Hi, we've got orders coming in for a solar-roofed field robot, and I'd like you to design it. Smallholders here want to mow between their tree rows without sending a person behind a mower in the heat. Someone steers it by radio. It comes with a mower, but each customer will want some other tool later, so four people must be able to swap the tool section in the field without taking the roof off. Each one is built to order for one customer, about ten a year.

It has to cut at least 950 mm wide, with the height set from the radio between 30 and 130 mm. On the level I want 3.5 km/h or better, and it must turn at the end of a row without shunting. It should also carry 180 kg of tools or tanks on the tool section, climb a 10 degree grass bank a few metres long with that on, and stay put when parked there. Allow 700 W for driving, no more, or the roof never keeps up. There's no mains out there, so plan for five hours of work. Carrying supplies out to it is fine.

Our trailer and shed set the size: under 2.0 m wide, 1.8 m long and 1.4 m high, with everything that sticks out, and under 300 kg without the load. It's hot and dusty, with sudden heavy rain. People lean on bodywork, so allow 200 N. Guard the mower as ISO 5395 asks. A stop button or a lost radio link must halt the robot and have the blades still within 5 seconds.

**Design reasoning**

I plan on 220 kg for the machine, which makes 400 kg with the 180 kg load. On a 10 degree bank the slope takes 400 × 9.81 × sin 10° = 681 N, and rolling in grass at 0.08 adds about 309 N. On 380 mm tyres that is 990 × 0.19 / 2 = 94 N·m a side. The other hard case is turning.

**Turning on a short wheelbase**

Castors at one end would turn easily. But a 380 mm wheel with 60 mm of trail sweeps 508 mm, and two of those beside a hood for a 950 mm cut come to 2,015 mm before any frame. Half the wheels would also be undriven on the bank. So I steer by skidding, with four driven wheels on a track of 1,396 mm and a wheelbase of 698.5 mm. With a scrub friction of 0.5, each side must push 0.5 × 3,924 × 349 / 1,396 = 490 N, plus 157 N of rolling: about 120 N·m.

That rules out a single large blade. At 950 mm it needs a hood about 360 mm longer than two small blades do, and the wheelbase grows with it to 1,060 mm. The turn then asks about 170 N·m.

Each side has one brushed 24 V motor of 350 W, which makes 700 W at the shafts. It gives 1.11 N·m at 3,000 rpm, and through 9.78:1, a 9 to 60 tooth chain and 85 % efficiency that is 61 N·m at the wheels. At 45 A it gives 145 N·m, and the driver allows that for 10 s. A second chain over 38 tooth sprockets couples front and rear axles, which saves two motors. Spring-applied brakes of 1.5 N·m hold 196 N·m at the wheels for the pair, where the bank asks 681 × 0.19 = 129.

The 25 mm C45 axles run in two pillow blocks each, one on either side of the wheel. A wheel's 981 N gives 40 N·m, and in a turn its 490 N of scrub on a 190 mm radius adds up to 54: about 62 MPa in all, before chain pull and the keyway's notch. Up to 215 kg on one wheel doubles that, so the axle's fatigue has to be worked out. Blocks, wheels, sprockets and chains are bought. The blocks' slots tension the coupling chain and an acetal roller takes up its sag; the motor slides in slots for the short chain.

**A frame around a hole**

Two narrow side units carry the wheels, and the bay between them takes the tool. The module's side tubes lie directly over the inner top rails, so the payload goes straight down. Half the load and half the module put about 1,240 N on each 40 × 40 × 1.5 rail. Over 623 mm between uprights that is 193 N·m, or about 70 MPa, which leaves room for threefold jolts in S235.

At ten a year I want no tooling. The frame is sawn tube and laser-cut, folded sheet, MIG welded and powder coated. The bearing pads are drilled and tapped after welding, so that the axles lie parallel. Small plates are tumbled, and large edges that a hand meets are brushed by hand.

**What turns the blades**

The blades want 10 N·m at 3,000 rpm, or 3.1 kW. Five hours of that is 15.7 kWh, six times a 21 kg battery of 2.56 kWh. The extra 129 kg would break the 300 kg limit. So the mower has its own 6 hp vertical-shaft petrol engine, and the sun is left with the driving and the controls.

An A-section belt turns the right spindle at 1:1. Handbooks give a plain one on 80 mm pulleys little over 1 kW, so its maker's rating must show the 3.1 kW, or larger pulleys go in. The two 535 mm blades stand 528 mm apart, so their circles cross, and a slipping belt would let them hit. The belt between the spindles is therefore toothed and holds them a quarter turn apart. A stagger of 54 mm along the travel brings the spindles to 525 mm across it, and the cut is 1,060 mm with 10 mm of overlap. Each spindle runs in two sealed 6204 bearings, the upper one located and the lower one floating.

The steel hood closes both blades all round, down to 3 mm under the cut. The blade passes the wall at 12.5 mm, so a 10 mm bar is welded round each wall against stumps. Over these hoops the hood is 638 mm long, and the bay's opening is 653.

**Moving the cut by 130 mm**

Engine, spindles and hood ride on one welded carriage, so neither belt changes length. A single pair of swinging arms would need less guiding, but it would tilt the cut. Two 20 mm chromed rods slide in self-aligning dry bushes, 204 mm apart in height. The actuator stands 209 mm behind the rods, which costs friction: for a carriage of about 600 N, at 0.24, it needs 600 / (1 − 2 × 0.24 × 209 / 204) = 1,180 N. I take a self-locking 1,500 N actuator. Its pin floats in a 30 mm slot, so a hump under both skids lifts the carriage, except near the top of its travel.

**Getting the module out under the roof**

The module stands about 770 mm tall. With its skirt lifted over the 464 mm rim it reaches 1,234 mm, and the roof's frame starts at 1,198. So the roof hinges at the front and tilts to 30 degrees on notched stays. With four bolts and one plug undone, the module should go out tipped nose up past the front posts. It weighs just over 70 kg, about 18 kg for each of four handles. It sits with 3 mm of play all round: shims fill it at the sides, and slots in the lugs take it up lengthwise.

**Power and cables**

Two 250 W panels charge a 25.6 V, 100 Ah lithium iron phosphate battery in a welded, gasketed box at the rear. The battery feeds an 80 A fuse on its pole, an isolator, a contactor and the motor driver. A small 12.8 V battery cranks the engine. The stop button's contact feeds the contactor's coil, the brakes and every relay, and a watchdog drops the same loads when the radio falls silent. The engine fires only while a solenoid has current, so a pulled plug stops it too. Motor leads leave through floor glands. The module's leads hang in loops that follow the cutting height, and the solar leads have a loop at the roof's hinge.

The frame is welded and coated first; then come motors, axles, chains and the box's contents. The module is built on the bench and lowered in whole, and doors and roof go on last. The lid opens by a hand screw. Covers and flaps guard the chains, and wing nuts would let anyone bare them, so flange nuts hold them and they open only with a spanner. All of them slide off their hinges for service.

**Against the brief**

- Size: met. 1,786 mm wide over cover studs and solar lead, 1,586 long over the front clamp screws, 1,239 high over the solar plugs, against 2,000, 1,800 and 1,400.
- Mass: met at 220 kg planned. Adding up the pieces points nearer 250, so it must be weighed; that also passes under 300, but it raises the loaded turn to about 132 N·m a side, close under the 145.
- Cut: met, 1,060 mm wide and 20 to 150 mm high, against 950 and 30 to 130. The actuator can lift up to a friction of about 0.29 in the guides, so the lift is to be tested in dust.
- Speed: met, 4.1 km/h against 3.5 on firm level ground at 3,700 rpm, and still about 3.8 in grass with the load on.
- Drive power: missed at the battery; only the motors' continuous shaft power is 700 W. The battery then gives 38 A, about 970 W. In a turn or on the bank the motors may draw up to 90 A, about 2.3 kW, for 10 s. Driving straight through grass averages about 420 W, or 640 with the load on, so I ask the buyer: may the 700 W be an average? Turns come on top, so the loaded average must be measured.
- Payload: met in the rails and in the wheels' rating. There is no suspension, and on uneven ground two wheels can briefly carry 200 kg each, or 215 if the machine weighs 250, until the frame twists. Wheels rated for 150 kg would fall 65 short, so I take six-ply ones of the same size, rated for 250. That also covers 240 kg, half of a 300 kg machine with its load. To be tested.
- Bank and turning: the bank is met for short spells only, at 101 of 145 N·m for 430 kg in all. Loaded, both exceed the rated 61 N·m, and 10 s gives about 7 m of climb. The brakes hold it. The loaded turn isn't shown: it stalls at a scrub friction of about 0.56, so that must be measured, and the gearing lowered if need be.
- Five hours: to be tested. Driving 250 kg through grass takes about 220 W at the wheels, perhaps 420 W from the battery with brakes and controls, so 6 hours without sun. With the 180 kg on it is about 4, and the panels must add the rest. Petrol must be carried out.
- Tool swap: the weight is met, at about 18 kg a person; the way out under the tilted roof is to be tested.
- Stopping: the flywheel brake alone needs 0.065 × 314 / 5 = 4.1 s, and engine drag should bring it near 3. To be tested. The wheel brakes' 1,030 N halt 430 kg in under 1 s on the level. The watchdog's delay counts too, and has yet to be set.
- Leaning: the fender ribs see about 33 MPa, and a roof post pushed alone at its top about 94, of S235's 235. Covers and flaps are to be tested.
- Weather: box fittings are sealed; to be tested in rain. Heat in the closed box and sealing of the motors and brakes must be worked out.
- ISO 5395: missed as it stands. The blades are enclosed, and covers and flaps open only with a tool. The covers reach down to 98 mm above the ground, because with a foot as shallow as the strip above it the coupling chains would hang 51 mm below them. But the belts run uncovered, and the chains are open at the ends of their covers and from below. A fixed guard must go over the belts and pulleys, and sheet must screen the chains' ends and lower runs; these guards too may open only with a tool. It has to be worked out how the belt guard clears the starter and the engine's 37 mm of slide, and how a screen fits the 11 mm between drive chain and tyre without packing with grass. The model below doesn't yet have these guards or a proven hood, and both hold up its release.

Some other weaknesses stay open. The covers reach some 300 mm beyond the cut on the right and 340 on the left, so grass stays standing along the trunks; the buyer must say whether it may. A hump under one skid alone binds the guides, and that skid then carries its side of the robot; rods and bushes must be calculated for it. The hood must be tested under that load, up to 245 kg because the skid stands inboard of the wheels, and stiffened, at some weight, if it comes near the blade. There is no clutch, so the blades turn whenever the engine runs; if ISO 5395 forbids that here, a blade clutch must go in. The drive chain passes only 63 mm above the ground, so its screen must withstand stumps.

design.py (build123d, millimetres) builds the pieces and their assembly, and ends with product, the parts list, where each made piece names the folder of its shop programs. Its other words: bodies: what moves as one, the first standing still; joins: how the copies of a body hold; joints: a tree, each at 0 in the pose drawn; stops: copies that meet at the end of a range; loops: pins that close a linkage; couples: gears, screws, belts and cables; rolls: how it runs on the floor; cables: drawn only; order: each copy with the way it comes from, and how far; show: about six seconds of the product at work; along: threaded on before the wire is fixed; carries: the load of its use; yearly: how many are made in a year; spec: the ratings, loads, sizes and flows of such a product; drives: what moves each axis; tools: tool points with their payload. Part 1 of 5:

FILE: design.py
"""Solar-roofed, skid-steered field robot with its mower module. The front is at -y, so its right side is at -x."""
import functools
import math

from build123d import *


SIDES = (-1, 1)  # right, left
BASE = (Align.CENTER, Align.CENTER, Align.MIN)
HUNG = (Align.CENTER, Align.CENTER, Align.MAX)
CLEAR = {4: 4.5, 6: 6.6, 8: 9, 10: 11}  # clearance holes
PITCH = {3: 0.5, 4: 0.7, 5: 0.8, 6: 1, 8: 1.25, 10: 1.5, 16: 2}
EDGE_BREAK = 0.3  # brushed onto the cut edges that a hand meets, where the piece is too large to tumble

# Tube sections: width, height, wall
RAIL, BRACE, CROSS = (40, 40, 1.5), (30, 30, 2), (30, 60, 1.5)
POST, LIGHT, LIGHT_WIDE = (30, 30, 1.5), (20, 20, 1.2), (40, 20, 1.5)
MODULE, BEAM, LEG, SLIDER = (30, 50, 1.5), (30, 40, 2), (25, 25, 2), (16, 16, 1.5)
END_TUBE = (BRACE[0], RAIL[1], BRACE[2])  # as deep as the top rails, so that its walls bear on theirs
TUBE_R = 3  # outside corners
CRUSH_D, CRUSH_WALL, CRUSH_HOLE = 16, 3.5, 16.25  # tubes welded in where an M8 bolt goes through a box tube
ANGLE, OUTER_ANGLE, ANGLE_T = 40, 30, 3  # the narrower outer sill leaves the tyre 15

# Wheels and axles
TYRE_D, TYRE_W, BEAD_D, RIM_W = 380, 90, 202, 62  # 3.50-8
AXLE_Z, WHEEL_X, FRONT_Y = TYRE_D / 2, 698, -442
CHAIN_PITCH, ROLLER_D, TOOTH_W, LINK_H = 12.7, 8.51, 7.2, 11.81  # 08B-1
COUPLING_TEETH, COUPLING_LINKS, COUPLING_X = 38, 148, 799
BIG_TEETH, PINION_TEETH, DRIVE_LINKS, DRIVE_X = 60, 9, 70, 633
WHEELBASE = (COUPLING_LINKS - COUPLING_TEETH) * CHAIN_PITCH / 2
REAR_Y = FRONT_Y + WHEELBASE
AXLE_D, AXLE_FROM, AXLE_L = 25, 582, 246
GROUND = 0.04  # what comes off a ground shaft for its slip fits
HUB_D, HUB_L, HUB_SCREW_AT = 60, 28, 14  # sprocket hubs
WHEEL_HUB_D, WHEEL_SCREW_AT = 50, 43
KEY_SINK = {8: 4, 6: 3.5, 3: 1.8}  # depth of a DIN 6885 keyway in the shaft, by its width
KEY_RISE = {8: 3.3, 6: 2.8, 3: 1.4}  # and in the hub
HUB_MID = (HUB_L - TOOTH_W) / 2
AXLE_KEYS = ((DRIVE_X + HUB_MID, HUB_L), (WHEEL_X + 23, 50), (COUPLING_X + HUB_MID, HUB_L))  # place and length
BLOCK_H, BLOCK_BOLTS, BLOCK_FOOT, INSERT_D, GRUB_AT, GRUB_TURNS = 36.5, 105, 15, 33.7, 14.8, (120, 240)  # UCP205; its slots take up the coupling chain, and the idler its sag
PAD_L, PAD_T = 130, 12

# Chassis
BAY_FRONT, BAY_REAR, RIM_Z, SHEET, CHANNEL_T = -425, 288, 464, 2, 1.5
INNER_X, OUTER_X = 600, 768
INNER_SILL_X, OUTER_SILL_X = INNER_X - ANGLE / 2, OUTER_X + ANGLE / 2 - OUTER_ANGLE  # their backs
BAY_MID, BAY_HALF = (BAY_FRONT + BAY_REAR) / 2, INNER_X + RAIL[0] / 2
PAD_Z = AXLE_Z + BLOCK_H
SILL_Z = PAD_Z + PAD_T
CHANNEL_Z = SILL_Z + CROSS[1]
DECK_Z = RIM_Z + SHEET  # top of the side units
TOP_RAIL_L = BAY_REAR - BAY_FRONT - 2 * CHANNEL_T
TIE_Y = (FRONT_Y + REAR_Y) / 2
LIP_Z, LIP_OUT, LIP_DROP = 244, 86, 14
FENDER_FROM, FENDER_W, FENDER_R, FENDER_Y, FENDER_Z = 622, 166, 220, -445, 219
FENDER_SKIRT, FENDER_LIP = 22, 15
FENDER_RIB_X, FENDER_RIB_DEPTH = (640, 738), 40

# Traction motors
MOTOR_X, MOTOR_PLATE_T, MOTOR_RISE = 609, 5, 12  # the pinion lies this many degrees above the rear axle
MOTOR_OFFSET, MOTOR_L, GEAR_RATIO, MOTOR_SLIDE = 42, 127, 9.78, 10
MOTOR_BOLTS = [(u, v) for u in (-34, 34) for v in (-20, 58)]
MOTOR_PLATE_TOP, BEAD_ROOM = 455, 5  # the plate's corner is cut away for the weld between pad and cross rail
MOTOR_GUSSET, MOTOR_GUSSET_Z = (70, 70, 3), 292
BRAKE_L, BRAKE_PCD = 32, 66
IDLER_D, IDLER_W, IDLER_BORE, IDLER_Y, IDLER_T = 40, 19, 10.2, -30, 3

# Roof stand and roof
POST_X, POST_FRONT, POST_REAR, STAND_Z = 770, -735, 247, 1198
POST_TOP = STAND_Z - TUBE_R  # the roof's hinges slide on over it
STAND_MID = (POST_FRONT + POST_REAR) / 2
POST_FACE = POST_FRONT - POST[1] / 2
TAB, TAB_Z = (100, 25, 4), (467, 519)
SLEEVE_FROM, SLEEVE_L, T_SCREW_Z = 815, 363, (870, 995, 1120)
T_STEM_L, T_THREAD_L, T_GRIP = 55, 30, (55, 14, 4)
T_TURNS = {-1: (-50, -55, 0), 1: (80, 35, 0)}  # how each grip stands when tight
ROOF_W, ROOF_L, RIB_X = 1736, 1500, 756
ROOF_Z = STAND_Z + LIGHT[1]
PANEL_W, PANEL_L, PANEL_T = 1732, 748, 2.5
CELL, CELL_GAP, CELLS = (91, 177), 2, (18, 4)
PANEL_SCREW_X, PANEL_SCREW_Y, PANEL_PILOT = (-705, 0, 705), 225, 3.3
SOLAR_PLUG, SOLAR_PLUG_Y, PLUG_CLIP_AT = (18, 14, 80), (-520, 0, 660), 15  # nuts, body and length; a clip holds each pair
BEAM_VENTS, BEAM_VENT_D = ((-668, 0), (-659, 7)), 5  # along the head beam, and above its middle
BIG_HINGE, SMALL_HINGE = (16, 80, 10), (12, 60, 7)  # barrel, length, pin
ROOF_HINGE_X, ROOF_TILT = 710, 30
ROOF_HINGE_Y = POST_FACE + TUBE_R - math.sqrt((BIG_HINGE[0] / 2 + TUBE_R) ** 2 - TUBE_R ** 2)
STAY_PIVOT_Y, STAY_CLAMP_Y, STAY_W, STAY_T, STAY_LUG_T = -35, -235, 28, 4, 6  # the lugs stand against the roof's middle tube
STAY_SLOT, STAY_NOTCH, STAY_RAMP, STAY_STEPS = 8.5, 6, 20, (10, 20)  # each notch has a ramp of so many degrees
STAY_LINK_AT = 100  # from the pivots
CATCH, CATCH_X = (56, 30, 4), 220  # two wing screws hold the flat roof down
ROOF_KEEPER, ROOF_OFF = (30, 35, 4), 45  # the roof slides off its hinges only from this tilt
STAY_Z = STAND_Z - POST[1] / 2
STAY_LUG_X = RIB_X - LIGHT[0] / 2 - STAY_LUG_T
STAY_X = STAY_LUG_X - 0.5 - STAY_T
STAY_SPACER_FLATS = 16
STAY_SPACER_L = POST_X - POST[0] / 2 - STAY_X - STAY_T

# Side covers
COVER_X, COVER_Y, COVER_L, COVER_T, COVER_LIP = 852, -97.5, 1105, 1.2, 20
COVER_Z, COVER_HEAD, COVER_STRIP, COVER_FOOT, COVER_FLANGE = 494, 66, 135, 195, 65.5  # the foot reaches below the coupling chain
COVER_HINGE_Y, COVER_STUD_Y, COVER_STUD_Z, COVER_OPEN = (-518, 140), (-396, 140), 188, 100
COVER_HINGE_Z = COVER_Z + BIG_HINGE[0] / 2
COVER_HINGE_X = POST_X + POST[0] / 2 - TUBE_R + math.sqrt((BIG_HINGE[0] / 2 + TUBE_R) ** 2 - (COVER_HINGE_Z - DECK_Z - POST[1] + TUBE_R) ** 2)
LATCH_T, LATCH_W, LATCH_OFFSET = 4, 40, (52, 0)  # the front arm stands behind its stud, clear of the sprocket

# Motor flaps
FLAP_X, FLAP_W, FLAP_L, FLAP_T, FLAP_SLOPE, FLAP_LIP, FLAP_OPEN = 502, 284, 365, 1.5, 41, 16, 135
FLAP_HINGE_Y, FLAP_HINGE_Z, FLAP_HINGES = BAY_REAR - 6, RIM_Z + SMALL_HINGE[0] / 2, (415, 525)  # the outer hinge stands further in, so that the flap slides onto it
FLAP_STUD, FLAP_BAR_L = 285, 232
MOTOR_LEAN = 90 - FLAP_SLOPE  # each motor lies up the slope from its pinion, under the flap

# Box
BOX_W, BOX_D, BOX_T, BOX_Z, SEAM_Z, BOX_TOP = 710, 238, 1.5, 292, 505, 584
BOX_Y, BOX_REAR, FLOOR_Z = BAY_REAR + BOX_D / 2, BAY_REAR + BOX_D, BOX_Z + BOX_T
LID_Z, GASKET_T, GASKET_W, LID_HINGE_X, LID_SCREW_Y, LID_OPEN = BOX_TOP + 4, 6, 10, 310, 305, 165
LID_HINGE_Y, LID_HINGE_Z = BOX_REAR + SMALL_HINGE[0] / 2, LID_Z - SMALL_HINGE[0] / 2
LID_TAB, LID_RIB, LID_RIB_Y = (30, 22, 3), (670, 20, 3), 322
HINGE_DOUBLER = (90, 60, 3)
LID_SEAL, SEAL_SQUEEZE = (18, 2), 0.4  # under the lid's screw
BOSS_D, BOSS_L = 12, 10  # weld bushes M6: no screw goes through the box
STOP_AT, STOP_HOLE = (27, 428), 16.2
GLAND_HOLE, MOTOR_GLAND_HOLE, SOCKET_HOLE, VENT_HOLE = 20.2, 25.2, 40.2, 12.2  # for M20, M25, M40 and M12 fittings
SEAL_T, SEAL_SET = 1, 0.8  # the fittings' sealing washers, free and squeezed
FITTING_SEALS = {"Gland seal": (20, 25), "Motor gland seal": (25, 31), "Socket seal": (40, 48), "Vent seal": (12, 17), "Stop button seal": (16, 20)}
FLOOR_GLANDS, VENT_AT = ((21, 365), (21, 440)), (21, 495)
MODULE_SOCKET, ANTENNA_AT, ISOLATOR_AT, SOLAR_GLAND = (60, 543), (128, 535), (200, 543), (300, 555)  # in the box's front
ISOLATOR_L, ISOLATOR_STUD_PITCH, PLUG_L, WHIP_L = 45, 18, 46, 85
LEAD_D, MOTOR_LEAD_R, SOLAR_LEAD_GAP = 6, 3.9, 2.3  # the cables in the glands, and how far off the middle they lie
BATTERY, BATTERY_X, MAT_T, BAR_T, ROD_SPAN = (345, 190, 245), -175, 3, 5, 208
BATTERY_TOP, ROD_L = FLOOR_Z + MAT_T + BATTERY[2], 260
POLE_AT, POLE_H, POLE_THREAD = (130, -60), 4, 14
HOLDER, HOLDER_OFF, HOLDER_WAYS, TONGUE_T = (50, 40, 28), 42, (-12, 12), 2  # the fuses on each plus pole
TRAY_X, TRAY_W, TRAY_FRONT, TRAY_BACK, TRAY_TOP, DAMPER_H = 195, 300, 300, BOX_REAR - BOX_T - BOSS_L - SHEET, 578, 8
TRAY_Z = FLOOR_Z + DAMPER_H
TRAY_STUDS, TRAY_BOSS = ((117, 314), (252, 314), (70, 425), (334, 416)), (248, 568)
EAR, EAR_T, UNIT_PILOT = 12, 2.5, 3.3
# Electrical units: length, width, height, place on the tray's back (x, z) or floor (x, y), and turn
BACK_UNITS = {"Charge controller": (170, 130, 70, 148, 505, 0), "Starter battery": (113, 70, 85, 300, 480, 90),
              "Computer": (90, 62, 28, 285, 360, 0), "Receiver": (47, 26, 15, 210, 372, 90)}
FLOOR_UNITS = {"Converter": (74, 54, 32, 80, 352, 90), "Contactor": (55, 45, 55, 152, 352, 90),
               "Fuse block": (85, 50, 30, 213, 362, 90), "Motor driver": (90, 70, 26, 300, 360, 90)}
STARTER_POLE, STARTER_TOP = 42, BACK_UNITS["Starter battery"][2] + POLE_H
BOARD, BOARD_AT, BOARD_HOLES, BOARD_HOLE, STANDOFF = (140, 100, 1.6), (122, 372), (130, 90), 3.2, 8

BOARD_PLUGS = {"stop": (-50, -40), "right brake": (-33, -40), "left brake": (-16, -40), "contactor": (18, -40), "supply": (46, -40),
               "module": (-34, 41), "computer": (46, 41), "receiver": (62, 14), "driver": (62, -14)}

# Mower module
MODULE_Y, MODULE_L = -74, 528
MODULE_Z, MODULE_TOP = DECK_Z + MODULE[1] / 2, DECK_Z + MODULE[1]
MODULE_FRONT, MODULE_REAR = MODULE_Y - (MODULE_L - MODULE[0]) / 2, MODULE_Y + (MODULE_L - MODULE[0]) / 2
PAYLOAD = 180
MODULE_BOLT, GUIDE_BOLT, LUG_T = 216, 30, 4
LUG_W, LUG_PLAY = 36, 3  # the module drops in with this play all round, and shims fill it
HANDLE_D, HANDLE_SPAN, HANDLE_H, HANDLE_R, HANDLE_AT = 8, 90, 48, 20, 135
BASKET_Z, STRUT_LEAN, KNEE = 266, 30, 115
HANGER_Y = MODULE_FRONT - (MODULE[0] + LIGHT[0]) / 2
STRUT_FOOT = MODULE_REAR - (DECK_Z - BASKET_Z) * math.tan(math.radians(STRUT_LEAN))
GUIDE_X, GUIDE_D, GUIDE_LEAD_IN, GUIDE_SLEEVE_D, GUIDE_BORE, GUIDE_HOLE = 550, 20, 1, 35, 20.03, 25
BUSH_L, BUSH_W, BUSH_H, BUSH_FOOT, BUSH_BOLTS = 90, 47, 20, 11, (-32.5, 32.5)  # two-bolt flange bearings for 20 mm shafts
HANGER_X, STRUT_X = (-GUIDE_X, 40, GUIDE_X), (-GUIDE_X, -400, -30, GUIDE_X)
CUT_Z, CUT_RANGE = 60, (20, 150)  # cutting height as it stands, and its range
LIFT = (CUT_RANGE[0] - CUT_Z, CUT_RANGE[1] - CUT_Z)
# The rods are fast in the carriage, and their bushes stand 204 apart: at a friction of 0.24 the lift takes 1200 N
GUIDE_SLEEVE_Z = BASKET_Z + BUSH_H - LIFT[0]
GUIDE_SLEEVE_L, SLEEVE_SCREWS = DECK_Z - LIFT[1] - GUIDE_SLEEVE_Z, (12, 38)
GUIDE_Z, GUIDE_TOP = BASKET_Z - LIFT[1] - 3, DECK_Z + LUG_T + BUSH_H - LIFT[0] + 3
BEAM_TOP, BEAM_GAUGE = 366, 204
BEAM_Z, BEAM_HALF = BEAM_TOP - BEAM[1] / 2, GUIDE_X - GUIDE_SLEEVE_D / 2
BEAM_Y = (MODULE_Y - BEAM_GAUGE / 2, MODULE_Y + BEAM_GAUGE / 2)
ENGINE_Y, ENGINE_Z, ENGINE_PCD, ENGINE_PLATE_T, LEG_X = -50, 552, 203, 5, 70
ENGINE_SHAFT_D, ENGINE_SHAFT_L, ENGINE_SHOULDER, ENGINE_KEY_AT, ENGINE_KEY_L = 25, 50, 11, -31, 32
ENGINE_SLIDE = (-25, 12)  # along x, to lay the V belt in and to tighten it
RUN_SOLENOID_AT, RUN_SOLENOID_BOLTS = (100, 5, 120), ((-13, -28), (13, -28))  # on the engine's left side
TOOTH_PITCH, PULLEY_TEETH, CROSS_TEETH, CROSS_W = 8, 28, 160, 12  # the cross belt is toothed, 8M, and keeps the blades a quarter turn apart
PITCH_LINE, TOOTH, TOOTH_BACK = 0.69, (5.8, 3.4, 3), 1.55  # the belt's land and back from its cords, and a tooth's root, tip and height
TOOTHED_R, SPINDLE_SPAN = PULLEY_TEETH * TOOTH_PITCH / (2 * math.pi), (CROSS_TEETH - PULLEY_TEETH) * TOOTH_PITCH / 2
TOOTHED_FLANGE, TOOTHED_FACE, TOOTHED_L = (80, 2), 16, 26
RIGHT_SPINDLE_X, STAGGER, SPINDLE_SLIDE = -283, 27, 4  # the spindles slide so far each way, to tighten the cross belt
SPINDLE_X = (RIGHT_SPINDLE_X, RIGHT_SPINDLE_X + math.sqrt(SPINDLE_SPAN ** 2 - (2 * STAGGER) ** 2))
SPINDLE_AT = [(x, MODULE_Y - s * STAGGER) for x, s in zip(SPINDLE_X, SIDES)]
SPINDLE_FLANGE, SPINDLE_BOLT = (120, BEAM_GAUGE + BEAM[0], 8), 42
HEAD_D, HOUSING_D, HOUSING_BORE, HOUSING_Z, HOUSING_TOP = 70, 54, 42, 106, 437
HEAD_Z = BEAM_TOP + SPINDLE_FLANGE[2]
BEARING, SEAT_D, SLIP_SEAT_D, SLIP_ROOM = (20, 47, 14), 46.98, 47.03, 1  # 6204 C3: the upper one is held in an N7 seat, the lower one floats in a G7 seat
SEAT_DEPTH, CIRCLIP_T, CIRCLIP_GROOVE = 20, 1.75, (49.5, 1.85)  # DIN 472 for a 47 bore
SEAT_Z = HOUSING_TOP - SEAT_DEPTH
SPACER_D, SPACER_WALL = 25, 2
PULLEY_PD, PULLEY_Z, PULLEY_W, PULLEY_HUB_D, PULLEY_TOP = 80, 491, 18, 50, 528
TOOTHED_Z, ENGINE_PULLEY_L, PULLEY_RECESS = PULLEY_Z - TOOTHED_L, ENGINE_Z - ENGINE_SHOULDER - PULLEY_Z, (32, 10)  # the engine pulley's bolt lies sunk, over the cross belt
CROSS_Z = TOOTHED_Z + TOOTHED_FLANGE[1] + TOOTHED_FACE / 2
BELT_W, BELT_H, BELT_OVER, BELT_FLANK, GROOVE_DEPTH = 13, 8, 3.3, 17, 11  # section A, in the 34 degree groove that ISO 4183 gives a small pulley
PULLEY_D = PULLEY_PD + 2 * BELT_OVER
BELT_L = 843  # datum length of an A32
BELT_SPAN = (BELT_L - math.pi * PULLEY_PD) / 2
ENGINE_AT = (RIGHT_SPINDLE_X + math.sqrt(BELT_SPAN ** 2 - (ENGINE_Y - SPINDLE_AT[0][1]) ** 2), ENGINE_Y)
BELT_POST_AT, BELT_POST_TOP, BELT_POST_ARM = (-97, -72), 512, (25, 6)
BLADE_L, BLADE_W, BLADE_T, BLADE_EDGE, BLADE_BEVEL, BLADE_PINS = 535, 55, 4, 110, 25, 42  # the cuts overlap by 10
BLADE_RISE, BLADE_CRANK, BLADE_BEND_R = 14, (60, 120), 16  # its raised middle keeps the bolt above the cut
BLADE_Z = CUT_Z + BLADE_RISE
BLADE_HUB_D, BLADE_HUB_Z, BLADE_HUB_NECK = 60, BLADE_Z + BLADE_T, (28, 3)
DRIVE_PIN_HOLE = 7.97  # reamed tight for 8 mm dowels
SHAFT_Z, SHAFT_TOP, SHAFT_THREAD_L = BLADE_HUB_Z + 4, 556, 30  # its weld lies in the hub's bore
SHAFT_KEY_Z, SHAFT_KEY_L = PULLEY_Z + 4, 56  # through both hubs
HOOD_Z, HOOD_T, HOOD_R = 138, 1.5, 280  # the hood is 638 long over its hoops, and goes through the bay
PILLAR_D, PILLAR_OUT = 16, 230  # so far outboard of each spindle, close to the wall that stands on the skid
PILLAR_X = [x + s * PILLAR_OUT for x, s in zip(SPINDLE_X, SIDES)]
HOOP_D, HOOP_RISE, HOOP_GAP = 10, 15, 26  # round bar, its middle above the wall's lower edge, and half the angle that it leaves open
HOOP_R = HOOD_R + SHEET + HOOP_D / 2
SKIRT_Z, SKIRT_GAP = CUT_Z - 3, math.degrees(math.acos(SPINDLE_SPAN / 2 / (HOOD_R + SHEET)))  # its walls end 3 under the blades, as ISO 5395 asks, and meet each other
COLLAR, COLLAR_BOLT = (130, 84, 3), 50
SKID, SKID_NOSE, SKID_R = (18, 160, 4), (35, 20), HOOD_R + 3  # sole, upturned ends, and its middle from the spindle
ACTUATOR_X, ACTUATOR_Y, ACTUATOR_TOP, ACTUATOR_IN, ACTUATOR_EYE = 40, 135, 664, 285, 20
FLOAT, FLOAT_PIN_L = 30, 30  # the ground may lift the carriage so far off the actuator
ACTUATOR_FOOT = ACTUATOR_TOP - ACTUATOR_IN - 10 + LIFT[0]
FORK_GAP, MAST_Y, MAST_BEVEL, MAST_LUG_R = 20.4, 96, 35, 12
PIPE_D, PIPE_WALL, PIPE_R = 25, 1.5, 75
PIPE_PATH = ((-137, -243, 640), (-392, -243, 640), (-435, 105, 655), (-455, 252, 526))
PIPE_STAY_D, PIPE_FOOT = 22, (64, 80, 3)
PIPE_STAY_AT = Vector(PIPE_PATH[1]) + (Vector(PIPE_PATH[2]) - Vector(PIPE_PATH[1])) * (MODULE_Y - PIPE_PATH[1][1]) / (PIPE_PATH[2][1] - PIPE_PATH[1][1])


def sin(a):
    return math.sin(math.radians(a))


def cos(a):
    return math.cos(math.radians(a))


def tan(a):
    return math.tan(math.radians(a))


def pitch_radius(teeth):
    return CHAIN_PITCH / 2 / sin(180 / teeth)


def chain_centres(n1, n2, links):
    """The distance between two sprockets that a chain of so many links spans."""
    c = links * CHAIN_PITCH / 2
    for _ in range(40):
        a = math.asin((pitch_radius(n1) - pitch_radius(n2)) / c)
        c = (links - n1 * (0.5 + a / math.pi) - n2 * (0.5 - a / math.pi)) * CHAIN_PITCH / 2 / math.cos(a)
    return c


DRIVE_C = chain_centres(BIG_TEETH, PINION_TEETH, DRIVE_LINKS)
PINION_Y, PINION_Z = REAR_Y + DRIVE_C * cos(MOTOR_RISE), AXLE_Z + DRIVE_C * sin(MOTOR_RISE)
IDLER_Z = AXLE_Z + pitch_radius(COUPLING_TEETH) + (LINK_H + IDLER_D) / 2
MOTOR_Y, MOTOR_Z = PINION_Y - MOTOR_OFFSET * sin(MOTOR_LEAN), PINION_Z + MOTOR_OFFSET * cos(MOTOR_LEAN)
MOTOR_LEADS = [(MOTOR_LEAD_R * cos(a), MOTOR_LEAD_R * sin(a)) for a in (0, 120, 240)]  # the brake's cable and the motor's two cores
SPINDLE_LINE = (Vector(SPINDLE_AT[1]) - Vector(SPINDLE_AT[0])).normalized()


def on_flap(along, above=0.0):
    """(y, z) of a point so far down the flap from its hinge, and so far above its underside."""
    out = SMALL_HINGE[0] / 2 + above
    return (FLAP_HINGE_Y + along * cos(FLAP_SLOPE) + out * sin(FLAP_SLOPE), FLAP_HINGE_Z - along * sin(FLAP_SLOPE) + out * cos(FLAP_SLOPE))


# ---------------------------------------------------------------- features that several pieces share

def tube(section, length, start=(0, 0), end=(0, 0), holes=()):
    """Box tube along z about its middle. start, end: (mitre, bevel). holes: (diameter, z, side, through both walls, how far off the middle)."""
    w, h, wall = section
    with BuildPart() as bar:
        with BuildSketch():
            RectangleRounded(w, h, TUBE_R)
            RectangleRounded(w - 2 * wall, h - 2 * wall, TUBE_R - wall, mode=Mode.SUBTRACT)
        extrude(amount=length / 2 + w + h, both=True)
        for way, (mitre, bevel) in ((-1, start), (1, end)):
            split(bisect_by=Plane((0, 0, way * length / 2), z_dir=(way * tan(mitre), way * tan(bevel), -way)))
        for d, z, side, through, *off in holes:
            entry = Plane(Vector(side[0] * w / 2 + abs(side[1]) * sum(off), side[1] * h / 2 + abs(side[0]) * sum(off), z), z_dir=side)
            with Locations(entry):
                Cylinder(d / 2, (w if side[0] else h) if through else wall + 2, align=HUNG, mode=Mode.SUBTRACT)
    return bar.part


def round_bar(d, length, wall=0, tapped=0):
    """Round bar or tube standing on z = 0; tapped: the thread in both its ends."""
    with BuildPart() as bar:
        Cylinder(d / 2, length, align=BASE)
        if wall:
            Cylinder(d / 2 - wall, length, align=BASE, mode=Mode.SUBTRACT)
        if tapped:
            add(tapped_hole(tapped, Plane.YX), mode=Mode.SUBTRACT)
            add(tapped_hole(tapped, Plane.XY.offset(length)), mode=Mode.SUBTRACT)
    return bar.part


def tapped_hole(m, face):
    """The room of a blind thread under a face: 2.5 d of thread, 3.25 d of drilled hole, and the drill's point."""
    core = (m - PITCH[m]) / 2
    with BuildPart() as room:
        with BuildSketch(Plane.XZ):
            Polygon((0, 0), (m / 2, 0), (m / 2, -2.5 * m), (core, -2.5 * m), (core, -3.25 * m), (0, -3.25 * m - core / tan(59)), align=None)
        revolve(axis=Axis.Z)
    return room.part.moved(face.location)


def folded(points, t, radii=None):
    """The section of sheet t thick, folded along this middle line; the inside radii are t unless given."""
    points = [Vector(p) for p in points]
    ways = [(b - a).normalized() for a, b in zip(points, points[1:])]
    normals = [Vector(-w.Y, w.X) for w in (ways[0], *ways, ways[-1])]
    shifts = [(a + b) / (1 + a.dot(b)) * t / 2 for a, b in zip(normals, normals[1:])]
    with BuildSketch() as section:
        with BuildLine():
            Polyline(*[p + s for p, s in zip(points, shifts)], *[p - s for p, s in zip(points, shifts)][::-1], close=True)
        make_face()
        for k in range(1, len(points) - 1):
            inward = shifts[k] * math.copysign(1, ways[k - 1].cross(ways[k]).Z)
            r = radii[k - 1] if radii else t
            for corner, radius in ((points[k] + inward, r), (points[k] - inward, r + t)):
                fillet(section.vertices().sort_by_distance(corner)[0], radius)
    return section.sketch


def cut_edges(sheet, t):
    """The square edges that the laser leaves on both faces of a sheet t thick."""
    def square(edge):
        normals = [face.normal_at(edge @ 0.5) for face in sheet.faces() if edge in face.edges()]
        return normals[0].get_angle(normals[-1]) > 45
    return sheet.edges().filter_by(lambda edge: not math.isclose(edge.length, t, abs_tol=0.01)).filter_by(square)


def plate(w, h, t, holes=(), d=0, r=2):
    """A flat plate about the origin with round corners and holes."""
    with BuildPart() as flat:
        with BuildSketch():
            RectangleRounded(w, h, r) if r else Rectangle(w, h)
            if holes:
                with Locations(*holes):
                    Circle(d / 2, mode=Mode.SUBTRACT)
        extrude(amount=t)
    return flat.part


def brushed_plate(w, h, t, r, edge_break):
    """A large flat plate with its outline broken on both faces."""
    with BuildPart() as flat:
        add(plate(w, h, t, r=r))
        if edge_break:
            chamfer(cut_edges(flat.part, t), edge_break)
    return flat.part


def keyway(width, length, d, z):
    """The room of a round-ended DIN 6885 key in the +x side of a shaft along z."""
    with BuildPart() as room:
        with BuildSketch(Plane.YZ.offset(d / 2 - KEY_SINK[width])):
            with Locations((0, z)):
                SlotOverall(length, width, rotation=90)
        extrude(amount=width)
    return room.part


def keyed_bore(d, width):
    """A hub's bore with its DIN 6885 keyway toward +x."""
    with BuildSketch() as bore:
        Circle(d / 2)
        Rectangle(d / 2 + KEY_RISE[width], width, align=(Align.MIN, Align.CENTER))
    return bore.sketch


X, Y, Z = Vector(1, 0, 0), Vector(0, 1, 0), Vector(0, 0, 1)


# ---------------------------------------------------------------- chassis

def make_cross_rail():
    return tube(CROSS, 2 * BAY_HALF)


def make_top_rail():
    return tube(RAIL, TOP_RAIL_L)


def make_end_tube():
    return tube(END_TUBE, OUTER_X - INNER_X - RAIL[0])


UPRIGHT_L = RIM_Z - RAIL[1] - SILL_Z - ANGLE_T


def make_upright():
    return tube(BRACE, UPRIGHT_L)


def make_outer_upright():
    return tube(LEG, UPRIGHT_L)


def make_lower_tie():
    return tube(BRACE, OUTER_SILL_X - INNER_SILL_X - ANGLE_T)


def sill(leg, length):
    with BuildPart() as angle:
        with BuildSketch():
            Polygon((0, 0), (leg, 0), (leg, ANGLE_T), (ANGLE_T, ANGLE_T), (ANGLE_T, leg), (0, leg), align=None)
        extrude(amount=length / 2, both=True)
    return angle.part


def make_inner_sill():
    return sill(ANGLE, BAY_REAR - BAY_FRONT - 2 * CROSS[0])


def make_outer_sill():
    return sill(OUTER_ANGLE, WHEELBASE + PAD_L)


def make_bearing_pad():
    """Tapped M10 at the bolt spacing of a UCP205 pillow block."""
    return plate(PAD_L, ANGLE, PAD_T, [(s * BLOCK_BOLTS / 2, 0) for s in SIDES], 10, r=0)


def make_bay_channel():
    high, half = RIM_Z - CHANNEL_Z, CHANNEL_T / 2
    with BuildPart() as channel:
        with BuildSketch(Plane.YZ):
            add(folded([(CROSS[0], half), (half, half), (half, high - half), (CROSS[0], high - half)], CHANNEL_T))
        extrude(amount=BAY_HALF - RAIL[0], both=True)
        with Locations((0, half, high / 2)):  # the web runs on over the ends of the top rails
            Box(2 * BAY_HALF, CHANNEL_T, high - 6 * CHANNEL_T)
    return channel.part


def make_apron_lip(edge_break=EDGE_BREAK):
    with BuildPart() as lip:
        with BuildSketch(Plane.YZ):
            add(folded([(0, -SHEET / 2), (SHEET / 2 - LIP_OUT, -SHEET / 2), (SHEET / 2 - LIP_OUT, -LIP_DROP)], SHEET))
        extrude(amount=BAY_HALF, both=True)
        if edge_break:  # the rear edge is welded, and stays square
            chamfer(cut_edges(lip.part, SHEET).filter_by_position(Axis.Y, -LIP_OUT, -SHEET), edge_break)
    return lip.part


def make_top_plate(edge_break=EDGE_BREAK):
    return brushed_plate(OUTER_X - INNER_X + RAIL[0], TOP_RAIL_L, SHEET, 2, edge_break)


def make_fender():
    mid = FENDER_R + SHEET / 2
    with BuildPart() as fender:
        with BuildSketch(Plane.YZ):
            add(folded([(BAY_FRONT - FENDER_Y, mid), (-mid, mid), (-mid, -FENDER_SKIRT), (-mid - FENDER_LIP, -FENDER_SKIRT - FENDER_LIP)], SHEET, (FENDER_R, SHEET)))
        extrude(amount=FENDER_W / 2, both=True)
    return fender.part


def make_fender_cheek():
    land = 8
    with BuildPart() as cheek:
        with BuildSketch():
            with BuildLine():
                RadiusArc((0, FENDER_R), (-FENDER_R, 0), -FENDER_R)
                Polyline((-FENDER_R, 0), (-FENDER_R, -2 * land), (land / 2 - FENDER_R, -2 * land), (land, FENDER_R - land), (land, FENDER_R), (0, FENDER_R))
            make_face()
        extrude(amount=SHEET)
    return cheek.part


def make_fender_rib():
    """Runs under the crown, and its tail is welded under the end tube."""
    face, under = BAY_FRONT - FENDER_Y, RIM_Z - END_TUBE[1] - FENDER_Z
    nose = (-FENDER_R * sin(45), FENDER_R * cos(45))
    with BuildPart() as rib:
        with BuildSketch():
            with BuildLine():
                RadiusArc((0, FENDER_R), nose, -FENDER_R)
                Polyline(nose, (nose[0] + 6, nose[1] - 6), (face, FENDER_R - FENDER_RIB_DEPTH), (face + END_TUBE[0], under - 15), (face + END_TUBE[0], under), (face, under), (face, FENDER_R), (0, FENDER_R))
            make_face()
        extrude(amount=SHEET)
    return rib.part


def make_motor_plate():
    """Drawn about the pinion's axis, x to the rear. It stands on the bearing pad and reaches up to the top rail's end; the slots tension the chain."""
    corners = [(BAY_REAR, SILL_Z + BEAD_ROOM), (BAY_REAR + BEAD_ROOM, SILL_Z), (BAY_REAR + 62, SILL_Z), (PINION_Y - 22, PINION_Z - 54), (PINION_Y + 10, PINION_Z - 54), (PINION_Y + 58, PINION_Z + 4),
               on_flap(FLAP_STUD + 20, -2), on_flap(FLAP_STUD - 90, -2), (BAY_REAR, MOTOR_PLATE_TOP)]
    with BuildPart() as side:
        with BuildSketch() as outline:
            Polygon(*[(y - PINION_Y, z - PINION_Z) for y, z in corners], align=None)
            fillet(outline.vertices().sort_by(Axis.X)[3:], 6)
            SlotCenterToCenter(MOTOR_SLIDE, 44, mode=Mode.SUBTRACT)
            with Locations(*[Vector(bolt).rotate(Axis.Z, MOTOR_LEAN) for bolt in MOTOR_BOLTS]):
                SlotCenterToCenter(MOTOR_SLIDE, CLEAR[6], mode=Mode.SUBTRACT)
        extrude(amount=MOTOR_PLATE_T)
    return side.part


def make_motor_gusset():
    """Keeps the chain's pull from swinging the motor plate."""
    wide, deep, thick = MOTOR_GUSSET
    with BuildPart() as gusset:
        with BuildSketch():
            Polygon((0, 0), (wide, 0), (wide, 8), (8, deep), (0, deep), align=None)
        extrude(amount=thick)
    return gusset.part


def make_flap_bar():
    return tube(LIGHT, FLAP_BAR_L)


def make_idler_bracket():
    drop = IDLER_Z - SILL_Z - ANGLE_T
    with BuildPart() as bracket:
        with BuildSketch() as outline:
            with Locations((0, -drop)):
                Rectangle(50, drop + 24, align=(Align.CENTER, Align.MIN))
            fillet(outline.vertices().group_by(Axis.Y)[-1], 12)
            with Locations((0, -10)):
                SlotCenterToCenter(30, 8.4, rotation=90, mode=Mode.SUBTRACT)
        extrude(amount=IDLER_T)
    return bracket.part


def make_idler_roller():
    with BuildPart() as roller:
        Cylinder(IDLER_D / 2, IDLER_W, align=BASE)
        chamfer(roller.edges().filter_by(GeomType.CIRCLE), 0.5)
        Hole(IDLER_BORE / 2)
    return roller.part


def make_latch_bracket():
    """An arm reaches out between the chain's runs, and its foot carries a stud for the cover. y points inward."""
    reach, drop = COVER_X - COVER_T - OUTER_X + 10, SILL_Z - COVER_STUD_Z
    with BuildPart() as bracket:
        with BuildSketch(Plane.YZ):
            add(folded([(reach, -LATCH_T / 2), (LATCH_T / 2, -LATCH_T / 2), (LATCH_T / 2, -drop)], LATCH_T))
        extrude(amount=LATCH_W / 2, both=True)
        with BuildSketch(Plane.XZ):
            with Locations((0, -drop)):
                RectangleRounded(2 * max(LATCH_OFFSET) + 28, 32, 6)
        extrude(amount=-LATCH_T)
    return bracket.part


def make_module_lug():
    with BuildPart() as lug:
        with BuildSketch() as outline:
            with Locations((0, -MODULE[1] / 2)):
                Rectangle(LUG_W, MODULE[1] - 6, align=(Align.CENTER, Align.MIN))
            fillet(outline.vertices().group_by(Axis.Y)[-1], 6)
            SlotCenterToCenter(2 * LUG_PLAY, CLEAR[8], mode=Mode.SUBTRACT)
        extrude(amount=LUG_T)
    return lug.part


def make_module_shim():
    """Drops over the bolt between lug and module; thinner and thicker ones are cut to suit a frame."""
    with BuildPart() as shim:
        with BuildSketch():
            RectangleRounded(LUG_W, MODULE[1], 3)
            SlotCenterPoint((0, -MODULE[1] / 2), (0, 0), CLEAR[8], mode=Mode.SUBTRACT)
        extrude(amount=LUG_PLAY)
    return shim.part


def make_axle():
    with BuildPart() as axle:
        Cylinder((AXLE_D - GROUND) / 2, AXLE_L, align=BASE)
        chamfer(axle.edges().filter_by(GeomType.CIRCLE), 1)
        for x, length in AXLE_KEYS:
            add(keyway(8, length, AXLE_D, x - AXLE_FROM), mode=Mode.SUBTRACT)
    return axle.part


# ---------------------------------------------------------------- roof stand and roof

def make_post():
    return tube(POST, POST_TOP - DECK_Z)


def make_base_rail():
    return tube(POST, POST_REAR - POST_FRONT - POST[1])


def make_head_rail():
    return tube(POST, POST_REAR - POST_FRONT - POST[1], holes=[(CRUSH_HOLE, STAND_MID - STAY_CLAMP_Y, (1, 0, 0), True)])


def make_head_beam():
    return tube(POST, 2 * POST_X - POST[0], holes=[(BEAM_VENT_D, x, (-1, 0, 0), False, up) for x, up in BEAM_VENTS])


def make_post_tab():
    return plate(*TAB, r=1.5)


def make_post_sleeve(edge_break=EDGE_BREAK):
    with BuildPart() as sleeve:
        add(tube(LIGHT, SLEEVE_L, holes=[(CLEAR[8], z - SLEEVE_FROM - SLEEVE_L / 2, (0, -1, 0), False) for z in T_SCREW_Z]))
        if edge_break:
            chamfer(sleeve.faces().filter_by(Axis.Z).edges(), edge_break)
    return sleeve.part


def make_accessory_bar(edge_break=EDGE_BREAK):
    """Clamped in the sleeve by the T screws."""
    with BuildPart() as bar:
        add(tube(SLIDER, SLEEVE_L))
        if edge_break:
            chamfer(bar.faces().filter_by(Axis.Z).edges(), edge_break)
    return bar.part


def make_t_screw_stem():
    return round_bar(8, T_STEM_L)


def make_t_screw_grip():
    return plate(*T_GRIP)


def make_roof_edge():
    return tube(LIGHT, ROOF_W - LIGHT[0], (45, 0), (-45, 0), [(PANEL_PILOT, x, (0, 1, 0), False) for x in PANEL_SCREW_X])


def make_roof_side():
    return tube(LIGHT, ROOF_L - LIGHT[0], (45, 0), (-45, 0), [(PANEL_PILOT, a * ROOF_L / 4 + b * PANEL_SCREW_Y, (0, 1, 0), True) for a in SIDES for b in SIDES])


def make_roof_middle():
    return tube(LIGHT_WIDE, ROOF_W - 2 * LIGHT[0], holes=[(PANEL_PILOT, x, (0, 1, 0), False, s * LIGHT[0] / 2) for x in PANEL_SCREW_X for s in SIDES])


def make_roof_rib():
    return tube(LIGHT, ROOF_L / 2 - LIGHT[0] - LIGHT_WIDE[0] / 2)


def make_stay_lug():
    with BuildPart() as lug:
        with BuildSketch() as outline:
            with Locations((0, -12)):
                Rectangle(30, 40, align=(Align.CENTER, Align.MIN))
            fillet(outline.vertices().group_by(Axis.Y)[0], 8)
            Circle(6 / 2, mode=Mode.SUBTRACT)  # M6
        extrude(amount=STAY_LUG_T)
    return lug.part


def make_roof_keeper():
    """Hangs inside the left head rail, so that the roof can't slide off its hinge pins."""
    return plate(*ROOF_KEEPER, r=0)


CATCH_OFF = RIB_X / 3 + LIGHT[0] / 2 - CATCH[0] / 2 - CATCH_X


def make_roof_catch():
    """Hangs from a rib behind the rear head beam; its screw stands beside the rib, where fingers have room."""
    return plate(*CATCH, [(CATCH_OFF, 0)], CLEAR[6])


def stay_span(tilt):
    pivot = Vector(0, STAY_PIVOT_Y - ROOF_HINGE_Y, STAY_Z - STAND_Z).rotate(Axis.X, tilt)
    return (pivot - Vector(0, STAY_CLAMP_Y - ROOF_HINGE_Y, STAY_Z - STAND_Z)).length


def make_roof_stay(edge_break=EDGE_BREAK):
    """Its weight drops a notch over the bolt at each step, a ramp lifts it out as the roof rises, and the slot's far end stops the roof."""
    shut, wide = stay_span(0) - 2, stay_span(ROOF_TILT) - 0.1
    with BuildPart() as stay:
        with BuildSketch():
            with Locations(((wide + 4) / 2, 0)):
                SlotCenterToCenter(wide + 4, STAY_W)
            Circle(STAY_SLOT / 2, mode=Mode.SUBTRACT)
            with Locations(((shut + wide) / 2, 0)):
                SlotCenterToCenter(wide - shut, STAY_SLOT, mode=Mode.SUBTRACT)
            steps, ramp = [stay_span(tilt) for tilt in STAY_STEPS], STAY_NOTCH / tan(STAY_RAMP)
            with Locations(*[(step, STAY_NOTCH / 2) for step in (*steps, wide)]):
                SlotCenterToCenter(STAY_NOTCH, STAY_SLOT, rotation=90, mode=Mode.SUBTRACT)
            with Locations(*[(step + ramp / 2, STAY_NOTCH / 2) for step in steps]):
                SlotCenterToCenter(STAY_NOTCH / sin(STAY_RAMP), STAY_SLOT, rotation=-STAY_RAMP, mode=Mode.SUBTRACT)
        extrude(amount=STAY_T)
        if edge_break:
            chamfer([edge for face in stay.faces().filter_by(Axis.Z) for edge in face.outer_wire().edges()], edge_break)
    return stay.part


def make_stay_link():
    """Joins the stays, so that one hand lifts both out of their notches."""
    return tube(LIGHT, 2 * STAY_X)


def make_stay_spacer():
    """Tapped M8: it locks the stay's bolt to the head rail, so that the wing nut needs no spanner."""
    with BuildPart() as spacer:
        with BuildSketch():
            RegularPolygon(STAY_SPACER_FLATS / 2, 6, major_radius=False)
            Circle(8 / 2, mode=Mode.SUBTRACT)
        extrude(amount=STAY_SPACER_L)
    return spacer.part


# ---------------------------------------------------------------- covers, flaps and box

def make_cover_head(edge_break=EDGE_BREAK):
    """y points inward, and the top lies at z = 0."""
    half = COVER_T / 2
    with BuildPart() as strip:
        with BuildSketch(Plane.YZ):
            add(folded([(COVER_FLANGE, -half), (half, -half), (half, half - COVER_HEAD), (COVER_LIP, half - COVER_HEAD)], COVER_T))
        extrude(amount=COVER_L / 2, both=True)
        if edge_break:
            chamfer(cut_edges(strip.part, COVER_T), edge_break)
    return strip.part


def make_cover_strip(edge_break=EDGE_BREAK, deep=COVER_STRIP):
    half = COVER_T / 2
    with BuildPart() as strip:
        with BuildSketch(Plane.YZ):
            add(folded([(COVER_LIP, -half), (half, -half), (half, half - deep), (COVER_LIP, half - deep)], COVER_T))
        extrude(amount=COVER_L / 2, both=True)
        if edge_break:
            chamfer(cut_edges(strip.part, COVER_T), edge_break)
    return strip.part


def make_left_cover_foot(edge_break=EDGE_BREAK):
    with BuildPart() as strip:
        add(make_cover_strip(edge_break, COVER_FOOT))
        with BuildSketch(Plane.XZ):  # the slots let the cover swing off its studs
            with Locations(*[(y - COVER_Y, COVER_STUD_Z - COVER_Z + COVER_HEAD + COVER_STRIP - 5) for y in COVER_STUD_Y]):
                SlotCenterToCenter(12, 7.5, rotation=90)
        extrude(amount=-COVER_T, mode=Mode.SUBTRACT)
    return strip.part


def make_right_cover_foot(edge_break=EDGE_BREAK):
    with BuildPart() as strip:
        add(mirror(make_left_cover_foot(edge_break), Plane.YZ, mode=Mode.PRIVATE))
    return strip.part


def make_flap(edge_break=EDGE_BREAK):
    """y runs down the slope from the hinge. Its tail meets the top plate when it stands open."""
    lean = FLAP_OPEN - FLAP_SLOPE - 90
    tail = (FLAP_HINGE_Z - DECK_Z - (SMALL_HINGE[0] / 2 + FLAP_T) * sin(lean)) / cos(lean)
    with BuildPart() as flap:
        with BuildSketch(Plane.YZ):
            add(folded([(-tail, FLAP_T / 2), (FLAP_L, FLAP_T / 2), (FLAP_L, -FLAP_LIP)], FLAP_T))
        extrude(amount=FLAP_W / 2, both=True)
        if edge_break:
            chamfer(cut_edges(flap.part, FLAP_T), edge_break)
        with BuildSketch():
            with Locations((0, FLAP_STUD + 0.5)):
                SlotCenterToCenter(2, 7.5, rotation=90)
            with Locations((0, FLAP_STUD - 35)):
                Circle(3)
        extrude(amount=FLAP_T, mode=Mode.SUBTRACT)
    return flap.part

def make_box_floor(edge_break=EDGE_BREAK):
    """Floor and rear wall, drawn about the middle of the underside."""
    wall, high = (BOX_D - BOX_T) / 2, SEAM_Z - BOX_Z
    with BuildPart() as floor:
        with BuildSketch(Plane.YZ):
            add(folded([(-BOX_D / 2, BOX_T / 2), (wall, BOX_T / 2), (wall, high)], BOX_T))
        extrude(amount=BOX_W / 2, both=True)
        if edge_break:
            chamfer(cut_edges(floor.part, BOX_T), edge_break)
        with BuildSketch():
            with Locations(*[(x, y - BOX_Y) for x, y in FLOOR_GLANDS]):
                Circle(MOTOR_GLAND_HOLE / 2)
            with Locations((VENT_AT[0], VENT_AT[1] - BOX_Y)):
                Circle(VENT_HOLE / 2)
        extrude(amount=BOX_T, mode=Mode.SUBTRACT)
        with BuildSketch(Plane.XZ.offset(-BOX_D / 2)):
            with Locations((STOP_AT[0], STOP_AT[1] - BOX_Z)):
                Circle(STOP_HOLE / 2)
        extrude(amount=BOX_T, mode=Mode.SUBTRACT)
    return floor.part


def box_sides():
    """The section of the front and both ends, about the middle of the front's face."""
    half = (BOX_W - BOX_T) / 2
    return folded([(-half, BOX_D - BOX_T), (-half, BOX_T / 2), (half, BOX_T / 2), (half, BOX_D - BOX_T)], BOX_T)


def make_box_wall():
    with BuildPart() as wall:
        with BuildSketch():
            add(box_sides())
        extrude(amount=SEAM_Z - FLOOR_Z)
        chamfer(wall.edges().filter_by(Axis.X).group_by(Axis.Y)[-1].group_by(Axis.Z)[0], BOX_T)  # clears the floor's bend
    return wall.part


def make_box_band():
    with BuildPart() as band:
        with BuildSketch():
            add(box_sides())
        extrude(amount=BOX_TOP - SEAM_Z)
        with BuildSketch(Plane.XZ):
            for (x, z), d in ((MODULE_SOCKET, SOCKET_HOLE), (ANTENNA_AT, VENT_HOLE), (ISOLATOR_AT, SOCKET_HOLE), (SOLAR_GLAND, GLAND_HOLE)):
                with Locations((x, z - SEAM_Z)):
                    Circle(d / 2)
        extrude(amount=-BOX_T, mode=Mode.SUBTRACT)
    return band.part


def make_box_back_band(edge_break=EDGE_BREAK):
    return brushed_plate(BOX_W, BOX_TOP - SEAM_Z, BOX_T, 0, edge_break)


def make_hinge_doubler():
    """Leads the open lid's moment from its hinge into the box's end wall."""
    return plate(*HINGE_DOUBLER, r=0)


def make_lid(edge_break=EDGE_BREAK):
    """Drawn from its hinge line. Its rear edge stops it open; the tongue at the front is its grip."""
    r, front = SMALL_HINGE[0] / 2, BAY_REAR - 2 - LID_HINGE_Y
    tail = r * (1 + sin(LID_OPEN)) / -cos(LID_OPEN)
    with BuildPart() as lid:
        with BuildSketch() as outline:
            with Locations((0, tail)):
                Rectangle(BOX_W + 4, tail - front, align=(Align.CENTER, Align.MAX))
            with Locations((-170, front)):
                Rectangle(60, 36)
            fillet(outline.vertices(), 2)
            with Locations((0, LID_SCREW_Y - LID_HINGE_Y)):
                Circle(7.5 / 2, mode=Mode.SUBTRACT)
        extrude(amount=SHEET)
        if edge_break:
            chamfer([edge for face in lid.faces().filter_by(Axis.Z) for edge in face.outer_wire().edges()], edge_break)
    return lid.part


def make_lid_rib():
    """Carries the one screw's force out to the lid's corners."""
    return plate(*LID_RIB, r=0)


def make_lid_gasket():
    """Closed-cell foam, squeezed by a third when the lid seats on its bush."""
    with BuildPart() as gasket:
        with BuildSketch():
            with Locations((0, -1)):
                RectangleRounded(BOX_W + 4, BOX_D + 2, 2)
            RectangleRounded(BOX_W - 2 * GASKET_W, BOX_D - 2 * GASKET_W, 2, mode=Mode.SUBTRACT)
        extrude(amount=GASKET_T)
    return gasket.part


def make_lid_seal():
    return round_bar(*LID_SEAL, (LID_SEAL[0] - CLEAR[6]) / 2)


def make_lid_tab():
    return plate(*LID_TAB, r=0)


def make_battery_mat():
    return plate(*BATTERY[:2], MAT_T, r=8)


def make_battery_bar():
    return plate(30, ROD_SPAN + 20, BAR_T, [(0, s * ROD_SPAN / 2) for s in SIDES], CLEAR[6], r=5)


def make_tray_damper():
    return round_bar(22, DAMPER_H, 7.7)


def unit_screws(length, width, height, u, v, turn):
    """Where the two ears of an electrical unit are screwed down."""
    return [(u + s * (length + EAR) / 2 * cos(turn), v + s * (length + EAR) / 2 * sin(turn)) for s in SIDES]


BOARD_POSTS = [(BOARD_AT[0] + a * BOARD_HOLES[0] / 2, BOARD_AT[1] + b * BOARD_HOLES[1] / 2) for a in (-1, 0, 1) for b in SIDES]


def make_equipment_tray():
    with BuildPart() as tray:
        with BuildSketch(Plane.YZ):
            add(folded([(TRAY_FRONT - TRAY_BACK, SHEET / 2), (SHEET / 2, SHEET / 2), (SHEET / 2, TRAY_TOP - TRAY_Z)], SHEET))
        extrude(amount=TRAY_W / 2, both=True)
        with BuildSketch():
            with Locations(*[(x - TRAY_X, y - TRAY_BACK) for x, y in TRAY_STUDS]):
                Circle(CLEAR[6] / 2)
            with Locations(*[(x - TRAY_X, y - TRAY_BACK) for unit in FLOOR_UNITS.values() for x, y in unit_screws(*unit)]):
                Circle(UNIT_PILOT / 2)
        extrude(amount=SHEET, mode=Mode.SUBTRACT)
        with BuildSketch(Plane.XZ):
            with Locations(*[(x - TRAY_X, z - TRAY_Z) for unit in BACK_UNITS.values() for x, z in unit_screws(*unit)]):
                Circle(UNIT_PILOT / 2)
            with Locations(*[(x - TRAY_X, z - TRAY_Z) for x, z in BOARD_POSTS]):
                Circle(4.2 / 2)  # for M3 clinch standoffs
            with Locations((TRAY_BOSS[0] - TRAY_X, TRAY_BOSS[1] - TRAY_Z)):
                Circle(CLEAR[8] / 2)  # leaves the dampers room to settle
        extrude(amount=-SHEET, mode=Mode.SUBTRACT)
    return tray.part


def make_control_board():
    return plate(*BOARD, [(x - BOARD_AT[0], z - BOARD_AT[1]) for x, z in BOARD_POSTS], BOARD_HOLE, r=0)


# ---------------------------------------------------------------- mower module

def make_module_side():
    return tube(MODULE, MODULE_L, holes=[(CRUSH_HOLE, s * z, (1, 0, 0), True) for s in SIDES for z in (MODULE_BOLT, GUIDE_BOLT)])


def make_side_crush_tube():
    return round_bar(CRUSH_D, MODULE[0], CRUSH_WALL)


def make_foot_crush_tube():
    return round_bar(CRUSH_D, LIGHT_WIDE[1], CRUSH_WALL)


def make_beam_crush_tube():
    return round_bar(CRUSH_D, BEAM[1], CRUSH_WALL)


def make_module_cross():
    return tube(MODULE, 2 * INNER_X - MODULE[0])


HANDLE_PATH = ((-HANDLE_SPAN / 2, 0, 0), (-HANDLE_SPAN / 2, 0, HANDLE_H), (HANDLE_SPAN / 2, 0, HANDLE_H), (HANDLE_SPAN / 2, 0, 0))


def make_handle():
    with BuildPart() as handle:
        with BuildLine():
            FilletPolyline(*HANDLE_PATH, radius=HANDLE_R)
        with BuildSketch(Plane(HANDLE_PATH[0])):
            Circle(HANDLE_D / 2)
        sweep()
    return handle.part


def make_hanger():
    return tube(LIGHT, MODULE_TOP - BASKET_Z)


def make_basket_cross():
    return tube(LIGHT, 2 * GUIDE_X - LIGHT_WIDE[0])


BASKET_MID = (HANGER_Y + STRUT_FOOT) / 2


def make_basket_end():
    holes = [(GUIDE_HOLE, 0), *[(CRUSH_HOLE, y) for y in BUSH_BOLTS]]
    return tube(LIGHT_WIDE, STRUT_FOOT - HANGER_Y + LIGHT[0] + 4, holes=[(d, BASKET_MID - MODULE_Y + y, (0, 1, 0), True) for d, y in holes])


def make_strut():
    return tube(LIGHT, (DECK_Z - BASKET_Z) / cos(STRUT_LEAN), (0, STRUT_LEAN), (0, STRUT_LEAN))


def make_knee_brace():
    return tube(LIGHT, KNEE * math.sqrt(2), (45, math.degrees(math.atan(math.sqrt(2) * tan(STRUT_LEAN)))), (-45, 0))


def make_actuator_hook():
    """Hangs under the module's rear tube. The actuator's pin bears on the foot of its slot, and floats up it. Drawn about the pin, x to the rear."""
    top, back, r = DECK_Z - ACTUATOR_FOOT, MODULE_REAR - ACTUATOR_Y, 14
    with BuildPart() as hook:
        with BuildSketch() as outline:
            Polygon((-r, -r), (back + 13, -r), (back + 13, top), (back - 13, top), (back - 13, FLOAT + r), (-r, FLOAT + r), align=None)
            fillet(outline.vertices().filter_by_position(Axis.Y, -r, FLOAT + r), 10)
            with Locations((0, FLOAT / 2)):
                SlotCenterToCenter(FLOAT, 6.3, rotation=90, mode=Mode.SUBTRACT)
        extrude(amount=LUG_T)
    return hook.part


def make_guide_rod():
    with BuildPart() as rod:
        Cylinder(GUIDE_D / 2, GUIDE_TOP - GUIDE_Z, align=BASE)
        chamfer(rod.edges().filter_by(GeomType.CIRCLE), GUIDE_LEAD_IN)
    return rod.part
